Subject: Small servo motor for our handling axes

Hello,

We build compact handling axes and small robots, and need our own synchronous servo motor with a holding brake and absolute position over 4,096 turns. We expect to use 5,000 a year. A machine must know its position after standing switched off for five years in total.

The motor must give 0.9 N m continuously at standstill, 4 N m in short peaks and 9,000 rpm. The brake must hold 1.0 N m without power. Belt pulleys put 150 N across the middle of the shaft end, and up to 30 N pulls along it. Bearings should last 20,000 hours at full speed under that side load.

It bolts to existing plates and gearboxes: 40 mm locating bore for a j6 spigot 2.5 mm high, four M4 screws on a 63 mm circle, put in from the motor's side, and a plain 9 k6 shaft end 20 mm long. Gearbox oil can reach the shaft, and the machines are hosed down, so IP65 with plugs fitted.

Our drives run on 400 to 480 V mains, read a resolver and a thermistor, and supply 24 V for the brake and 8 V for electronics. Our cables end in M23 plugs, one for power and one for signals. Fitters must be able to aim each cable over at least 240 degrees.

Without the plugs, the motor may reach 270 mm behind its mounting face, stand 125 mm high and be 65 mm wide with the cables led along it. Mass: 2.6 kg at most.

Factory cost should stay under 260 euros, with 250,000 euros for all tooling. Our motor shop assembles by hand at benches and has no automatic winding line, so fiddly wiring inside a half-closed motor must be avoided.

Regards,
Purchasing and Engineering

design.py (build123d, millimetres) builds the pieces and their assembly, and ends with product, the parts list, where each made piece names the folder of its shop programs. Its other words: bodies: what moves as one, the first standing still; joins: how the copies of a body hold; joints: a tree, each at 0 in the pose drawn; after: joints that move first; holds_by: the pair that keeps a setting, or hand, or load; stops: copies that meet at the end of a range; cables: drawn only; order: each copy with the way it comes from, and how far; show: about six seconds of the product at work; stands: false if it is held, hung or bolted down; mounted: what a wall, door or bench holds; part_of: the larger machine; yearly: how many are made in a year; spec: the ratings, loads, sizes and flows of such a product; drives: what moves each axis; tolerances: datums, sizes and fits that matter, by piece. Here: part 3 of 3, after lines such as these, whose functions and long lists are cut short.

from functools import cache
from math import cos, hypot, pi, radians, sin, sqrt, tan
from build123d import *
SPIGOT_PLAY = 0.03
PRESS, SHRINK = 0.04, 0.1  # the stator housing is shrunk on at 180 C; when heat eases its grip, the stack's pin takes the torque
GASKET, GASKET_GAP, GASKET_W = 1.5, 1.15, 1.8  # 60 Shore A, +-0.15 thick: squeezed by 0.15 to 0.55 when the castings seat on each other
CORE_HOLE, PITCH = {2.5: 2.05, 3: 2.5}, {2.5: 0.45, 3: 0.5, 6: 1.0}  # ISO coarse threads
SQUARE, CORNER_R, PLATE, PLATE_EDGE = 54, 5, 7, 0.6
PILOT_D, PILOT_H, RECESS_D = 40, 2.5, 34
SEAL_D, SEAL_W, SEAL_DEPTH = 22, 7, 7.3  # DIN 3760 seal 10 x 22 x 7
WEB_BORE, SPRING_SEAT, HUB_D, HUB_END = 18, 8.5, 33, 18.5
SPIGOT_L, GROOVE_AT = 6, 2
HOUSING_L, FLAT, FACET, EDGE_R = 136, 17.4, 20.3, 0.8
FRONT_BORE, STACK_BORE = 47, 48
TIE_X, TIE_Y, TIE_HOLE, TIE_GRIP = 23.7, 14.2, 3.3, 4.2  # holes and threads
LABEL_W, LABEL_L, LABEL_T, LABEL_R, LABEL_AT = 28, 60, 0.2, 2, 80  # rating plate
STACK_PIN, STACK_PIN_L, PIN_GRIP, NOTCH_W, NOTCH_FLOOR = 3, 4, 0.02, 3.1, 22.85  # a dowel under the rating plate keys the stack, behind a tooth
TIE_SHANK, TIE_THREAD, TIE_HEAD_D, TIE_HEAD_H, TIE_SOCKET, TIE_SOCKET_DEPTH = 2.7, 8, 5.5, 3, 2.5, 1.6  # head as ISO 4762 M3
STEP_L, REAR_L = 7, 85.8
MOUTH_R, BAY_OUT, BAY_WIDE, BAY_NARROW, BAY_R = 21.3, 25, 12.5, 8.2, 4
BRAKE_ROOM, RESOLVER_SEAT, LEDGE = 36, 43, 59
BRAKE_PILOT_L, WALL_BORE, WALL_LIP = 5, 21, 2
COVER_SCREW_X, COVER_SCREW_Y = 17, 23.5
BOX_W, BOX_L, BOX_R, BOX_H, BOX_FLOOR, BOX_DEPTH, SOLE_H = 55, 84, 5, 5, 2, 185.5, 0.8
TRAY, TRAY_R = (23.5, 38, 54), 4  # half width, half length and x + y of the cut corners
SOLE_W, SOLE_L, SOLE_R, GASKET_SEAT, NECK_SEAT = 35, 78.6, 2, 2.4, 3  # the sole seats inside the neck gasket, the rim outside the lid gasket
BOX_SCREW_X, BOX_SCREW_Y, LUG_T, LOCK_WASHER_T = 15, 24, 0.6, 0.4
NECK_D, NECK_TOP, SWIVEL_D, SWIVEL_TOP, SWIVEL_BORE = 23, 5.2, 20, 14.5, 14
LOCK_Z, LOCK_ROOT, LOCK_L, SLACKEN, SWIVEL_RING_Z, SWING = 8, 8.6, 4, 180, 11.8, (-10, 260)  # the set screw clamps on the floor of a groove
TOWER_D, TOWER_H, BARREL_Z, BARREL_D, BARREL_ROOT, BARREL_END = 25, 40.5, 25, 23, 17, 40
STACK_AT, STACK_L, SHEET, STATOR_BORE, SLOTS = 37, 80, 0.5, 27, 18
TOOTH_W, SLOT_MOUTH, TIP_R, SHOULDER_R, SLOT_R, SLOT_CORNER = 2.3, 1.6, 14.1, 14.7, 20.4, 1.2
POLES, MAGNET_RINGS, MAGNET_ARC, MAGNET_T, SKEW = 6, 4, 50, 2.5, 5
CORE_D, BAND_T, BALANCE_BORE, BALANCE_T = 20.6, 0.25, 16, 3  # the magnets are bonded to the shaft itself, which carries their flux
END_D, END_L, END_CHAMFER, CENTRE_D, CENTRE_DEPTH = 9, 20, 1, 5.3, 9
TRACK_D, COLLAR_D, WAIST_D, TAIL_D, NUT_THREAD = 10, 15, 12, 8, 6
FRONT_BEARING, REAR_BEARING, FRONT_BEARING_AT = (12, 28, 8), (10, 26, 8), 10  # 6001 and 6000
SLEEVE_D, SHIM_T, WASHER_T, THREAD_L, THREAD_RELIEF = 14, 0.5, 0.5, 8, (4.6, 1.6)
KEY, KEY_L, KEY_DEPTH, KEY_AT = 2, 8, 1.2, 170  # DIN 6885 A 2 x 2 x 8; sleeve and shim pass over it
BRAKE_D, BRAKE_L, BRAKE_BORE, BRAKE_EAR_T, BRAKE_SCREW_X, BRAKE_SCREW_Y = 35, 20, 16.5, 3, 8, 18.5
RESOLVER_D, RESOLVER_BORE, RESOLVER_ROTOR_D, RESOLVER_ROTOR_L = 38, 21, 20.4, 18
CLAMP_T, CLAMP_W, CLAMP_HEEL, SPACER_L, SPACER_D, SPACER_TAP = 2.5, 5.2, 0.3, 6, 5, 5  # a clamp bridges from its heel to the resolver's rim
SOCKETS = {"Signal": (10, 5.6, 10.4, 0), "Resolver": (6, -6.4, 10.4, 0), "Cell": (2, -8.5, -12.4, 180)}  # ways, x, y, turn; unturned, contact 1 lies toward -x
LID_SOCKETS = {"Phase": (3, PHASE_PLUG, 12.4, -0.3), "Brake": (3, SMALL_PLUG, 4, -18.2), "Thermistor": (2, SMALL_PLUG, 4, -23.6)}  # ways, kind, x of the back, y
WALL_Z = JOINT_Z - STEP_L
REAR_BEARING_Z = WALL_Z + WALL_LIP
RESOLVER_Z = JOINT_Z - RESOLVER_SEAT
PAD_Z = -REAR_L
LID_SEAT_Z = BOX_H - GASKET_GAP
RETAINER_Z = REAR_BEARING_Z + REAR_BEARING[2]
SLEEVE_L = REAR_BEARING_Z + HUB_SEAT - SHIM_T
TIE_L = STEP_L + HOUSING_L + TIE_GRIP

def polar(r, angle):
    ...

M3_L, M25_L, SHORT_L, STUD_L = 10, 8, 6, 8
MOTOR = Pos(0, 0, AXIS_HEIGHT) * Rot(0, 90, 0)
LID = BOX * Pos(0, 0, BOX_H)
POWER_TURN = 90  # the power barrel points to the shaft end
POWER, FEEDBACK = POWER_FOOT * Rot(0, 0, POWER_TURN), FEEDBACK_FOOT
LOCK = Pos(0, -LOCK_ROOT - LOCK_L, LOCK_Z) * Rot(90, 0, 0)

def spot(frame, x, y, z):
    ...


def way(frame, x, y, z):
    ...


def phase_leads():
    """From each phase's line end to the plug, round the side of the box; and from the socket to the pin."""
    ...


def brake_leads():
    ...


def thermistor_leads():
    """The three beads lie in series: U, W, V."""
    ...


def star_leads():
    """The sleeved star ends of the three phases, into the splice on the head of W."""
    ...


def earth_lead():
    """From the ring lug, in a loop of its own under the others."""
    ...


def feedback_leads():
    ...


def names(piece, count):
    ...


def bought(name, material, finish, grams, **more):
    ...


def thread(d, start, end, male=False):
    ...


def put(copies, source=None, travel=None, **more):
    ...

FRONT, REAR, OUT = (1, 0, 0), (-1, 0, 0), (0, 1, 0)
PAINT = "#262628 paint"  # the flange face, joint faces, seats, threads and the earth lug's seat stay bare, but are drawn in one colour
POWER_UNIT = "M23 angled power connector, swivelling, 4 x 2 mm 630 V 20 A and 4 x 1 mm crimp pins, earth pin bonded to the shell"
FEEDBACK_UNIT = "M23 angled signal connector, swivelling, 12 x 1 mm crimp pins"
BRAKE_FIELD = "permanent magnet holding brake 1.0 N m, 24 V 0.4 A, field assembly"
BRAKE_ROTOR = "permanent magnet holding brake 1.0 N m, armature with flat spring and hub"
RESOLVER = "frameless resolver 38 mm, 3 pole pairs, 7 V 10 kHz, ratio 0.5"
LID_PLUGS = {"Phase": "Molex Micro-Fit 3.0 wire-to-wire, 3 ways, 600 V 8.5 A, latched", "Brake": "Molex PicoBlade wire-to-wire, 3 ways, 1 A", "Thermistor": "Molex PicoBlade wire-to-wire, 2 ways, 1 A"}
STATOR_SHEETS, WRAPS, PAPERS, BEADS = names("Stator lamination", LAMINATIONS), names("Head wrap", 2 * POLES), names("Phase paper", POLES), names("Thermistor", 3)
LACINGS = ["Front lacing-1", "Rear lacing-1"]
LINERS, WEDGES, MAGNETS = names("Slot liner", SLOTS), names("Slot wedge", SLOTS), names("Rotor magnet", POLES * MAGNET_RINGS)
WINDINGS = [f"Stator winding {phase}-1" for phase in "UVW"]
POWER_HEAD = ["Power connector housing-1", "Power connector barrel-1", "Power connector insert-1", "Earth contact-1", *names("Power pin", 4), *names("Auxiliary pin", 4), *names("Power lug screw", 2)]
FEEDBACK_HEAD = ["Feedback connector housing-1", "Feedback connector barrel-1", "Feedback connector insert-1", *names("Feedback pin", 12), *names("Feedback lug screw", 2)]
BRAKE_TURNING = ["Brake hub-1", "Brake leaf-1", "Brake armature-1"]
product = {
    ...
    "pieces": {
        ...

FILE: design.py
        "Phase paper": bought("phase insulation, aramid paper 0.2 mm, class F", "aramid paper", "#e8dcb0 plastic", 0.02),
        **{f"{end} lacing": bought("flat polyester lacing cord 1.2 x 0.2, class F", "polyester cord", "white plastic", 0.15) for end in ("Front", "Rear")},
        "Head tape": bought("aramid insulating tape 0.25 x 15.5, class F", "aramid paper", "#e8dcb0 plastic", 0.6),
        "Lead sleeve": bought("silicone glass sleeving 7.5 x 0.3, 4 kV", "silicone", "#b5502d rubber", 0.15),
        "Throat liner": bought("silicone glass sleeving 18 x 0.3, 4 kV", "silicone", "#b5502d rubber", 0.15),
        "Lead bush": bought("flanged insulating bush 11 x 13 x 5", "PA6", "white plastic", 0.3),
        "Earth lock washer": bought("serrated lock washer DIN 6798 A 3.2", "spring steel", "zinc steel", 0.06),
        "Thermistor": bought("triple PTC winding thermistor 155 C, DIN 44082, one bead a phase", "epoxy", "#3060b0 plastic", 0.06),
        "Star splice": bought("crimp splice for magnet wire, sleeved", "brass", "#e0c030 plastic", 0.4),
        "Rotor magnet": bought("NdFeB arc magnet N38UH, 25.6 x 20.6 x 20, 50 degrees, coated", "NdFeB", "nickel", 3.8),
        "Magnet band": bought("resin glass banding tape 0.25 mm", "glass fibre", "#c9b26b plastic", 3),
        **{f"{end} bearing {ring} ring": {"bought": f"BEARING {size}-2RS C3", "material": "steel", "finish": "steel"}  # sealed and greased for life; C3 leaves play on a k5 seat with a warm rotor
           for end, size in (("Front", 6001), ("Rear", 6000)) for ring in ("outer", "inner")},
        "Wave spring": bought("wave spring washer for a 28 mm bearing, free height 3 mm, 55 N at 1.5 mm", "spring steel", "blackened steel", 0.5, flexible=True),
        "Retainer screw, thread lock": {"bought": "ISO7380 M2.5x8", "finish": "blackened steel"},

        "Stack pin": {"bought": "ISO2338 3x4"},
        "Shaft seal": bought("radial shaft seal DIN 3760 A 10 x 22 x 7, FKM", "rubber FKM", "#3a2624 rubber", 4),
        "Flange O-ring": {"bought": "ORING 44x1.5", "material": "rubber FKM"},
        "Housing O-ring": {"bought": "ORING 45x1.5", "material": "rubber FKM"},
        "Foot O-ring": {"bought": "ORING 17x1.5", "material": "rubber FKM"},
        "Swivel O-ring": {"bought": "ORING 17x1.5", "material": "rubber FKM"},
        "Brake body": bought(BRAKE_FIELD, "steel", "zinc steel", 47),
        "Brake magnet": bought(BRAKE_FIELD, "NdFeB", "nickel", 9),
        "Brake inner pole": bought(BRAKE_FIELD, "steel", "zinc steel", 20),
        "Brake coil": bought(BRAKE_FIELD, "copper", "copper", 27),
        "Brake hub": bought(BRAKE_ROTOR, "steel", "steel", 30),
        "Brake leaf": bought(BRAKE_ROTOR, "spring steel", "blackened steel", 1),
        "Brake armature": bought(BRAKE_ROTOR, "steel", "zinc steel", 14),
        "Key": bought("parallel key DIN 6885 A 2 x 2 x 8", "steel C45", "steel", 0.3),
        "Brake shim": bought("shim ring 10 x 14 x 0.5, from a set of 0.1 to 1.0", "steel", "steel", 0.3),
        "Resolver stator": bought(RESOLVER + ", stator", "steel", "steel", 55),
        "Resolver winding": bought(RESOLVER + ", stator", "copper", "copper", 10),
        "Resolver rotor": bought(RESOLVER + ", rotor", "steel", "steel", 26),
        "Resolver clamp": bought("synchro clamp for M3, with heel", "steel", "zinc steel", 0.4),
        "Shaft washer": {"bought": "DIN137 M6"},
        "Shaft nut, thread lock": {"bought": "ISO4032 M6"},
        "Board spacer, thread lock": bought("round slotted spacer M3 x 6, male and female, 5 across", "steel", "zinc steel", 1.0,
                               threads=[thread(3, (0, 0, 0), (0, 0, -STUD_L), True), thread(3, (0, 0, SPACER_L), (0, 0, SPACER_L - SPACER_TAP))]),
        **{f"{name} socket": bought(f"Molex Pico-Clasp header 501331-{ways:02d}07, {ways} ways, 105 C", "PA6", "#efe9d8 plastic", 0.2) for name, (ways, *_) in SOCKETS.items()},
        **{f"{name} plug": bought(f"Molex Pico-Clasp plug, keyed, {ways} ways, 105 C", "PBT", "white plastic", 0.1) for name, (ways, *_) in SOCKETS.items()},
        **{f"{name} {half}": bought(f"{kind}, 105 C, {half}", "PA6 V0", *(("black plastic", 1.1) if name == "Phase" else ("white plastic", 0.1))) for name, kind in LID_PLUGS.items() for half in ("socket", "plug")},
        "Backup cell": bought("high-temperature lithium thionyl chloride primary cell TLH-5902, 1/2 AA, 3.6 V 0.9 Ah, to 125 C, with leads", "steel", "#6a3fa0 plastic", 10),
        "Cell insulator": bought("self-adhesive insulating washer 13 x 7 x 0.5", "aramid paper", "#4f7a5a plastic", 0.05),
        "Earth lug": bought("crimp ring terminal M3, 0.75 mm2", "copper", "tin", 0.5),
        "Connector base": bought("M23 connector flange base 25.7 mm, for a swivelling housing", "zinc", PAINT, 21),
        "Power connector housing": bought(POWER_UNIT, "zinc", PAINT, 45, threads=[thread(2.5, (0, -TOWER_D / 2, LOCK_Z), (0, -SWIVEL_D / 2, LOCK_Z))]),
        "Power connector barrel": bought(POWER_UNIT, "brass", "nickel", 15),
        "Power connector insert": bought(POWER_UNIT, "PA6-GF30 V0", "#1478b4 plastic", 5),
        "Earth contact": bought(POWER_UNIT, "phosphor bronze", "nickel", 0.1),
        "Power lug screw": bought(POWER_UNIT, "steel", "blackened steel", 0.1),
        "Feedback lug screw": bought(FEEDBACK_UNIT, "steel", "blackened steel", 0.1),
        "Power pin": bought(POWER_UNIT, "brass", "gold", 0.9),
        "Auxiliary pin": bought(POWER_UNIT, "brass", "gold", 0.3),
        "Feedback connector housing": bought(FEEDBACK_UNIT, "zinc", PAINT, 43, threads=[thread(2.5, (0, -TOWER_D / 2, LOCK_Z), (0, -SWIVEL_D / 2, LOCK_Z))]),
        "Feedback connector barrel": bought(FEEDBACK_UNIT, "brass", "nickel", 15),
        "Feedback connector insert": bought(FEEDBACK_UNIT, "PA6-GF30 V0", "black plastic", 5),
        "Feedback pin": bought(FEEDBACK_UNIT, "brass", "gold", 0.3),
        "Swivel set screw": {"bought": "ISO4026 M2.5x4"},
        **{name: {"bought": "ISO7045 M3x10", "finish": "blackened steel"} for name in ("Cover screw", "Lid screw", "Box screw", "Earth screw")},
        **{name: {"bought": "ISO4762 M2.5x8", "finish": "blackened steel"} for name in ("Brake screw, thread lock", "Connector screw")},
        **{name: {"bought": "ISO7045 M3x6"} for name in ("Board screw", "Clip screw")},
    },
    "bodies": {
        "stator": ["Stator housing-1"],
        "rotor": ["Shaft-1", *MAGNETS, "Magnet band-1", *names("Balance plate", 2), "Front bearing inner ring-1", "Rear bearing inner ring-1",
                  "Key-1", "Bearing sleeve-1", "Brake shim-1", *BRAKE_TURNING, "Resolver rotor-1", "Shaft washer-1", "Shaft nut, thread lock-1"],
        "power head": POWER_HEAD,
        "feedback head": FEEDBACK_HEAD,
        "power set screw": ["Swivel set screw-1"],
        "feedback set screw": ["Swivel set screw-2"],
    },
    "joins": [
        *[[sheet, "Stator housing-1", "press"] for sheet in STATOR_SHEETS],  # the bonded stack is shrunk in as one
        *[[a, b, "glue"] for a, b in zip(STATOR_SHEETS, STATOR_SHEETS[1:])],  # bonding varnish
        ["Stack pin-1", "Stator housing-1", "press"],
        *[[liner, STATOR_SHEETS[0], "glue"] for liner in LINERS],  # impregnating resin, all along the slots, as on wedges, windings, papers and cord
        *[[wedge, WINDINGS[(0, 2, 1)[k % 3]], "glue"] for k, wedge in enumerate(WEDGES)],
        *[[liner, WINDINGS[(0, 2, 1)[k % 3]], "glue"] for k, liner in enumerate(LINERS)],
        *[[wrap, WINDINGS[k // POLES], "glue"] for k, wrap in enumerate(WRAPS)], *[[paper, WINDINGS[2], "glue"] for paper in PAPERS],
        *[[cord, WINDINGS[0], "glue"] for cord in LACINGS], *[[tape, cord, "glue"] for tape, cord in zip(names("Head tape", 2), LACINGS)],
        *[[bead, phase, "glue"] for bead, phase in zip(BEADS, WINDINGS)],
        ["Star splice-1", WINDINGS[2], "glue"],  # the splice is crimped on the ends of the three phases before the resin holds it
        ["Lead sleeve-1", "Rear housing-1", "glue"], *[[liner, "Connector box-1", "glue"] for liner in names("Throat liner", 2)],
        *[[piece, "Shaft-1", "press"] for piece in (*names("Balance plate", 2), "Front bearing inner ring-1", "Rear bearing inner ring-1", "Key-1")],
        *[[magnet, "Shaft-1", "glue"] for magnet in MAGNETS],
        *[["Magnet band-1", piece, "glue"] for piece in (*MAGNETS, *names("Balance plate", 2))],
        ["Shaft seal-1", "Front flange-1", "press"],
        *[[f"{name} socket-1", "Feedback board-1", "solder"] for name in SOCKETS],
        *[[f"{name} socket-1", "Box lid-1", "glue"] for name in LID_SOCKETS],
        *[[f"{name} plug-1", f"{name} socket-1", "press"] for name in (*SOCKETS, *LID_SOCKETS)],  # the plugs are held by pips or a latch, and come out by hand
        *[[ring, "Backup cell-1", "glue"] for ring in names("Cell insulator", 2)],
        ["Rating plate-1", "Stator housing-1", "glue"],
    ],
    "joints": [
        {"name": "shaft", "type": "hinge", "on": "stator", "moves": "rotor", "at": spot(MOTOR, 0, 0, 0), "axis": list(FRONT)},
        # each head is aimed with its set screw slack; tightened, the screw clamps it with about 3 N m and earths it to the base
        *[{"name": f"{name} lock", "type": "screw", "on": f"{name} head", "moves": f"{name} set screw", "at": spot(head * LOCK, 0, 0, 0), "axis": way(head * LOCK, 0, 0, 1),
           "pitch": PITCH[2.5], "range": [0, SLACKEN]} for name, head in (("feedback", FEEDBACK), ("power", POWER))],
        {"name": "feedback swivel", "type": "hinge", "on": "stator", "moves": "feedback head", "at": spot(FEEDBACK, 0, 0, LOCK_Z), "axis": list(OUT), "range": list(SWING),
         "after": {"feedback lock": SLACKEN}, "holds_by": ["Swivel set screw-2", "Connector base-2"]},
        # the barrels sweep the same room: the power head has its whole range once the feedback head points to the rear
        {"name": "power swivel", "type": "hinge", "on": "stator", "moves": "power head", "at": spot(POWER, 0, 0, LOCK_Z), "axis": list(OUT), "range": [a - POWER_TURN for a in SWING],
         "after": {"power lock": SLACKEN, "feedback lock": SLACKEN, "feedback swivel": 90}, "holds_by": ["Swivel set screw-1", "Connector base-1"]},
    ],
    "stops": [
        *[{"joint": "feedback swivel", "at": a, "between": ["Feedback connector housing-1", "Connector base-2"]} for a in SWING],
        *[{"joint": "power swivel", "at": a - POWER_TURN, "between": ["Power connector housing-1", "Connector base-1"]} for a in SWING],
    ],
    # 0.2 N m/A at 5.1 A lasting and 23 A peak (0.4 s), as amplitudes; 9,000 rpm.
    # The 0.9 N m is the standstill torque, as such motors are rated: iron loss brings the lasting torque down to about 0.55 N m at top speed.
    "drives": [{"joint": "shaft", "by": ["Stator winding W-1", "Magnet band-1"], "rated": 0.9, "peak": 4.0, "speed": 54000, "brake": True}],
    # Rails, all from the drive in its cabinet, which also holds the stop circuit (it slows the shaft, drops the brake and cuts the inverter):
    #   inverter, to 480 V, 5.1 A lasting, 23 A peak: 2 mm power pins, 0.75 mm2 leads (brown, black, grey) by the phase plug to the line ends of U, V, W;
    #     their other ends meet in the star splice, by the yellow leads; a peak warms a contact of the phase plug by under 10 K
    #   protective earth: fourth 2 mm pin, green lead, ring lug, earth screw in the rear housing; cover, box and lid seat on bare metal;
    #     the earth contact bonds the pin to the power connector's own shell
    #   brake output, 24 V 0.4 A, with the drive's varistor: two 1 mm pins, red and blue leads by the brake plug to the coil
    #   thermistor input, 2.5 V 1 mA: two 1 mm pins, white leads by the thermistor plug to three PTC beads in series, one on each phase
    #   feedback supply 8 V 50 mA, excitation 7 V peak 10 kHz (bridged, both lines between 0 and 8 V), sine, cosine and two-wire bus:
    #     ten leads from the feedback pins to the signal plug
    #   resolver: six leads from the resolver plug
    #   backup 3.6 V from the cell, by two leads to the cell plug (red plus on contact 1, black on 2), through 220 ohms and a diode that bars charging: pulses of 19 mA and 5 us,
    #     64 a second at rest (12 uA in all, 8 years without power when cool) and 4,000 a second while the shaft turns (2 mA)
    "cables": [*phase_leads(), earth_lead(), *brake_leads(), *thermistor_leads(), *star_leads(), *feedback_leads()],
    # Lid, connectors and pigtails are wired and tested on the bench, and plugged to the motor's leads before the lid goes down; the pins come with their heads
    # Medium thread lock: M3 and spacers at 0.6 N m, tie screws at 0.8, M2.5 at 0.4, the shaft nut at 3. Set screws are dry, at 0.4.
    # Board screws are dry, at 0.25: under a third of what frees a spacer, so the board comes off without disturbing the resolver.
    # The shim is picked to set the brake's gap, and is changed with only the hub off. The resolver is turned to its zero before its clamps are tightened.
    "order": [
        put("Stator housing-1"),
        {"group": "stator pack", "steps": [
            put(STATOR_SHEETS[0]), *[put(sheet, REAR, 2) for sheet in STATOR_SHEETS[1:]], put(LINERS, REAR, 90),
            put(WINDINGS[0], in_place="wound"), put(WRAPS[:POLES], in_place="wound"), put(WINDINGS[1], in_place="wound"), put(WRAPS[POLES:], in_place="wound"),
            put(PAPERS[:POLES // 2], FRONT, 5), put(PAPERS[POLES // 2:], REAR, 5), put(WINDINGS[2], in_place="wound"), put(WEDGES, REAR, 105),
            put(BEADS, REAR, 15), put("Star splice-1", REAR, 5), put(LACINGS, in_place="tied"), put(names("Head tape", 2), in_place="wound")]},
        put("@stator pack", REAR, 130), put("Stack pin-1", way(MOTOR, 1, 0, 0), 6),  # the stack's notch is aimed at the pin's hole
        {"group": "rotor", "steps": [  # both bearings are pressed on by their inner rings
            put("Shaft-1"), put("Balance plate-1", FRONT, 60), put("Balance plate-2", REAR, 100),
            *[put(magnet, way(MOTOR, *polar(1, 360 / POLES * (k % POLES) + SKEW * (k // POLES) + MAGNET_ARC / 2), 0), 10) for k, magnet in enumerate(MAGNETS)],
            put("Magnet band-1", in_place="wound"), put("Key-1", OUT, 5), put("Bearing retainer-1", REAR, 80), put(["Rear bearing inner ring-1", "Rear bearing outer ring-1"], REAR, 75)]},
        {"group": "rear shield", "steps": [
            put("Rear housing-1"), put("Housing O-ring-1", FRONT, 8), put("Lead sleeve-1", FRONT, 15), put("@rotor", FRONT, 80), put(names("Retainer screw, thread lock", 4), FRONT, 15)]},
        put("@rear shield", REAR, 170),  # a mandrel through the stator's bore holds the shaft's nose against the magnets' pull
        put(["Front bearing inner ring-1", "Front bearing outer ring-1"], FRONT, 45),
        {"group": "front shield", "steps": [put("Front flange-1"), put("Flange O-ring-1", REAR, 12), put("Wave spring-1", REAR, 12)]},
        put("@front shield", FRONT, 45),
        put(names("Tie screw", 4), REAR, 150),
        put("Bearing sleeve-1", REAR, 85),
        put(["Brake body-1", "Brake magnet-1", "Brake inner pole-1", "Brake coil-1"], REAR, 85),
        put(names("Brake screw, thread lock", 4), REAR, 85),
        put("Brake shim-1", REAR, 70), put(BRAKE_TURNING, REAR, 70),
        put("Resolver rotor-1", REAR, 50), put("Shaft washer-1", REAR, 30), put("Shaft nut, thread lock-1", REAR, 30),
        put(["Resolver stator-1", "Resolver winding-1"], REAR, 50), put(names("Resolver clamp", 3), REAR, 30), put(names("Board spacer, thread lock", 3), REAR, 35),
        {"group": "board", "steps": [put("Feedback board-1"), put([f"{name} socket-1" for name in SOCKETS], REAR, 5)]},
        put("@board", REAR, 25), put(names("Board screw", 3), REAR, 25),
        put("Neck gasket-1", OUT, 10), put("Connector box-1", OUT, 10), put(names("Throat liner", 2), OUT, 10), put(names("Box screw", 4), OUT, 15),
        put("Earth lug-1", OUT, 10), put("Earth lock washer-1", OUT, 10), put("Earth screw-1", OUT, 15), put("Lid gasket-1", OUT, 10),
        {"group": "lid", "steps": [
            put("Box lid-1"), put(names("Lead bush", 2), OUT, 8), put(names("Foot O-ring", 2), OUT, 5), put(names("Connector base", 2), OUT, 10), put(names("Connector screw", 8), OUT, 25),
            put(names("Swivel O-ring", 2), OUT, 12), put(FEEDBACK_HEAD, OUT, 20), put("Swivel set screw-2", way(FEEDBACK * LOCK, 0, 0, 1), 6),
            put(POWER_HEAD, OUT, 20), put("Swivel set screw-1", way(POWER * LOCK, 0, 0, 1), 6),
            *[put(f"{name} socket-1", way(LID, 0, 0, -1), 12) for name in LID_SOCKETS],
            *[put(f"{name} plug-1", path=[[(kind[3] + 0.5) * v for v in way(LID, -1, 0, 0)], [12 * v for v in way(LID, 0, 0, -1)]]) for name, (_, kind, _, _) in LID_SOCKETS.items()]]},
        put("@lid", OUT, 15), put(names("Lid screw", 3), OUT, 55),
        put("Lid screw-4", path=[[12 * v for v in OUT], [20 * v for v in way(LID, 1, 0, 0)]]),  # the power head is swung aside to drive this one
        put([f"{name} plug-1" for name in SOCKETS], REAR, 20),
        {"group": "cell", "steps": [put("Backup cell-1"), put("Cell insulator-1", way(MOTOR, 1, 0, 0), 3), put("Cell insulator-2", way(MOTOR, -1, 0, 0), 3)]},
        {"group": "cover", "steps": [put("Rear cover-1"), put("@cell", FRONT, 20), put("Cell clip-1", FRONT, 10), put("Clip screw-1", FRONT, 10), put("Cover gasket-1", FRONT, 20)]},
        put("@cover", REAR, 20), put(names("Cover screw", 4), REAR, 15),
        put("Shaft seal-1", FRONT, 30), put("Rating plate-1", way(MOTOR, 1, 0, 0), 5),
    ],
    "show": [
        {"move": {"feedback lock": SLACKEN, "power lock": SLACKEN}, "seconds": 0.3},
        {"move": {"feedback swivel": 180}, "seconds": 1},
        {"move": {"power swivel": 90}, "seconds": 0.7},
        {"move": {"feedback lock": 0, "power lock": 0}, "seconds": 0.3},
        {"move": {"shaft": 1080}, "seconds": 2},
        {"move": {"shaft": 360}, "seconds": 1.2},
        {"move": {"shaft": 720}, "seconds": 0.8},
    ],
    "tolerances": {
        "Front flange": {"general": "ISO 2768-mK", "datums": [[SQUARE / 2 - 1, 0, -PLATE], [(FRONT_BORE - SPIGOT_PLAY) / 2, 0, -PLATE - GROOVE_AT / 2]],
                         "features": [{"at": [(FRONT_BORE - SPIGOT_PLAY) / 2, 0, -PLATE - GROOVE_AT / 2], "size": "js7", "ra": 1.6},
                                      {"at": [PILOT_D / 2, 0, PILOT_H / 2], "size": [-0.005, 0.011], "position": 0.04, "ra": 1.6},  # j6
                                      {"at": [FRONT_BEARING[1] / 2, 0, -FRONT_BEARING_AT - 4], "size": "H7", "position": 0.02, "ra": 0.8},
                                      {"at": [SEAL_D / 2, 0, -SEAL_W / 2], "size": "H8", "ra": 1.6},
                                      {"at": [PILOT_D / 2 + 3, 0, 0], "place": 0.05},
                                      {"at": [FRONT_BEARING[1] / 2 - 2, 0, -SPRING_SEAT], "place": 0.05}]},
        "Stator housing": {"general": "ISO 2768-mK", "datums": [[0, SQUARE / 2 - 1, -HOUSING_L], [STACK_BORE / 2, 0, -HOUSING_L / 2]],
                           "features": [{"at": [STACK_BORE / 2, 0, -HOUSING_L / 2], "size": "H7", "ra": 1.6},
                                        {"at": [FRONT_BORE / 2, 0, -SPIGOT_L], "size": "H7", "position": 0.04, "ra": 1.6},
                                        {"at": [0, SQUARE / 2 - 1, 0], "place": 0.05},
                                        {"at": [SQUARE / 2 - 1, (STACK_PIN - PIN_GRIP) / 2, PLATE - LABEL_AT], "size": "H7"}]},
        "Rear housing": {"general": "ISO 2768-mK", "datums": [[0, SQUARE / 2 - 1, 0], [(STACK_BORE - SPIGOT_PLAY) / 2, 0, GROOVE_AT / 2]],
                         "features": [{"at": [(STACK_BORE - SPIGOT_PLAY) / 2, 0, GROOVE_AT / 2], "size": "js7", "ra": 1.6},
                                      {"at": [REAR_BEARING[1] / 2, 0, -1], "size": "H7", "position": 0.02, "ra": 0.8},
                                      {"at": [BRAKE_D / 2, 0, -STEP_L - BRAKE_PILOT_L / 2], "size": "H8", "position": 0.05},
                                      {"at": [RESOLVER_D / 2, 0, -RESOLVER_SEAT - 8], "size": "H7", "position": 0.04, "ra": 1.6},
                                      {"at": [(WALL_BORE + REAR_BEARING[1]) / 4, 0, WALL_LIP - STEP_L], "place": 0.05},
                                      {"at": [(WALL_BORE + BRAKE_D) / 4, 0, -STEP_L], "place": 0.04},  # the brake's seat, and the spot faces under its ears
                                      {"at": [TIE_X + 2.2, TIE_Y, -STEP_L], "place": 0.12},
                                      {"at": [0, BAY_OUT + 1, PAD_Z + GASKET_GAP], "place": 0.05},
                                      {"at": [COVER_SCREW_X + 2.2, -COVER_SCREW_Y, PAD_Z], "place": 0.05}]},
        "Connector box": {"general": "ISO 2768-mK", "datums": [[BOX_SCREW_X, BOX_SCREW_Y / 2, -SOLE_H]],
                          "features": [{"at": [SOLE_W / 2 + NECK_SEAT / 2, 0, GASKET_GAP - SOLE_H], "place": 0.05},
                                       {"at": [TRAY[0] + GASKET_SEAT / 2, 0, LID_SEAT_Z], "place": 0.05}, {"at": [BOX_W / 2 - 0.8, 0, BOX_H], "place": 0.05}]},
        "Tie screw": {"general": "ISO 2768-m", "datums": [[TIE_HEAD_D / 2 - 0.5, 0, 0]], "features": [{"at": [0, 0, -TIE_L], "place": 0.2}]},
        "Shaft": {"general": "ISO 2768-mK", "datums": [[(REAR_BEARING[0] + WAIST_D) / 4, 0, RETAINER_Z], [REAR_BEARING[0] / 2, 0, REAR_BEARING_Z + 4]],
                  "features": [{"at": [END_D / 2, 0, END_L / 2], "size": "js6", "position": 0.02, "ra": 0.8},  # k6 on the nominal size
                               {"at": [TRACK_D / 2, 0, -SEAL_W / 2], "size": "h8", "ra": 0.4},
                               {"at": [FRONT_BEARING[0] / 2, 0, -FRONT_BEARING_AT - 4], "size": "js5", "position": 0.015, "ra": 0.4},
                               {"at": [REAR_BEARING[0] / 2, 0, REAR_BEARING_Z + 4], "size": "js5", "ra": 0.4},
                               *[{"at": [BALANCE_BORE / 2, 0, z], "size": "js7"} for z in (1 - STACK_AT, -1 - STACK_AT - STACK_L)],
                               {"at": [CORE_D / 2, 0, -LABEL_AT], "size": "h9", "position": 0.04},
                               {"at": [(REAR_BEARING[0] - 0.1) / 2, 0, WALL_Z - STEP_L], "size": "h9"},
                               {"at": [TAIL_D / 2, 0, RESOLVER_Z], "size": "js6", "position": 0.02, "ra": 0.8},
                               {"at": [KEY / 2, TAIL_D / 2 - KEY_DEPTH / 2, -KEY_AT], "place": 0.02}, {"at": [-KEY / 2, TAIL_D / 2 - KEY_DEPTH / 2, -KEY_AT], "place": 0.02},
                               {"at": [COLLAR_D / 2 - 1, 0, -FRONT_BEARING_AT - FRONT_BEARING[2]], "place": 0.05}]},
        "Stator lamination": {"general": "ISO 2768-f", "datums": [[0, SLOT_R + 1, 0], [0, (STACK_BORE + SHRINK) / 2, SHEET / 2]],
                              "features": [{"at": [0, (STACK_BORE + SHRINK) / 2, SHEET / 2], "size": [-0.04, 0.04]}]},
        "Balance plate": {"general": "ISO 2768-mK", "datums": [[CORE_D / 2, 0, 0]], "features": [{"at": [BALANCE_BORE / 2, 0, BALANCE_T / 2], "size": "H7"}]},
        "Bearing sleeve": {"general": "ISO 2768-mK", "datums": [[(REAR_BEARING[0] + SLEEVE_D) / 4, 0, 0]],
                           "features": [{"at": [REAR_BEARING[0] / 2, 0, SLEEVE_L / 2], "size": "H9"}, {"at": [(REAR_BEARING[0] + SLEEVE_D) / 4, 0, SLEEVE_L], "place": 0.03}]},
    },
    "stands": False,
    "mounted": ["Front flange-1"],
    "part_of": "robot or machine axis",
    "spec": {
        "grams": 2250,
        "ip": 65, "rpm": 9000,  # sealed with both plugs mated
        "mates": [["Front flange-1", "PCD 63"]],
        "loads": [{"on": "Shaft-1", "newtons": 150, "way": [0, 0, -1], "at": spot(MOTOR, 0, 0, END_L / 2)}, {"joint": "shaft", "newton_metres": 4}],
    },
}
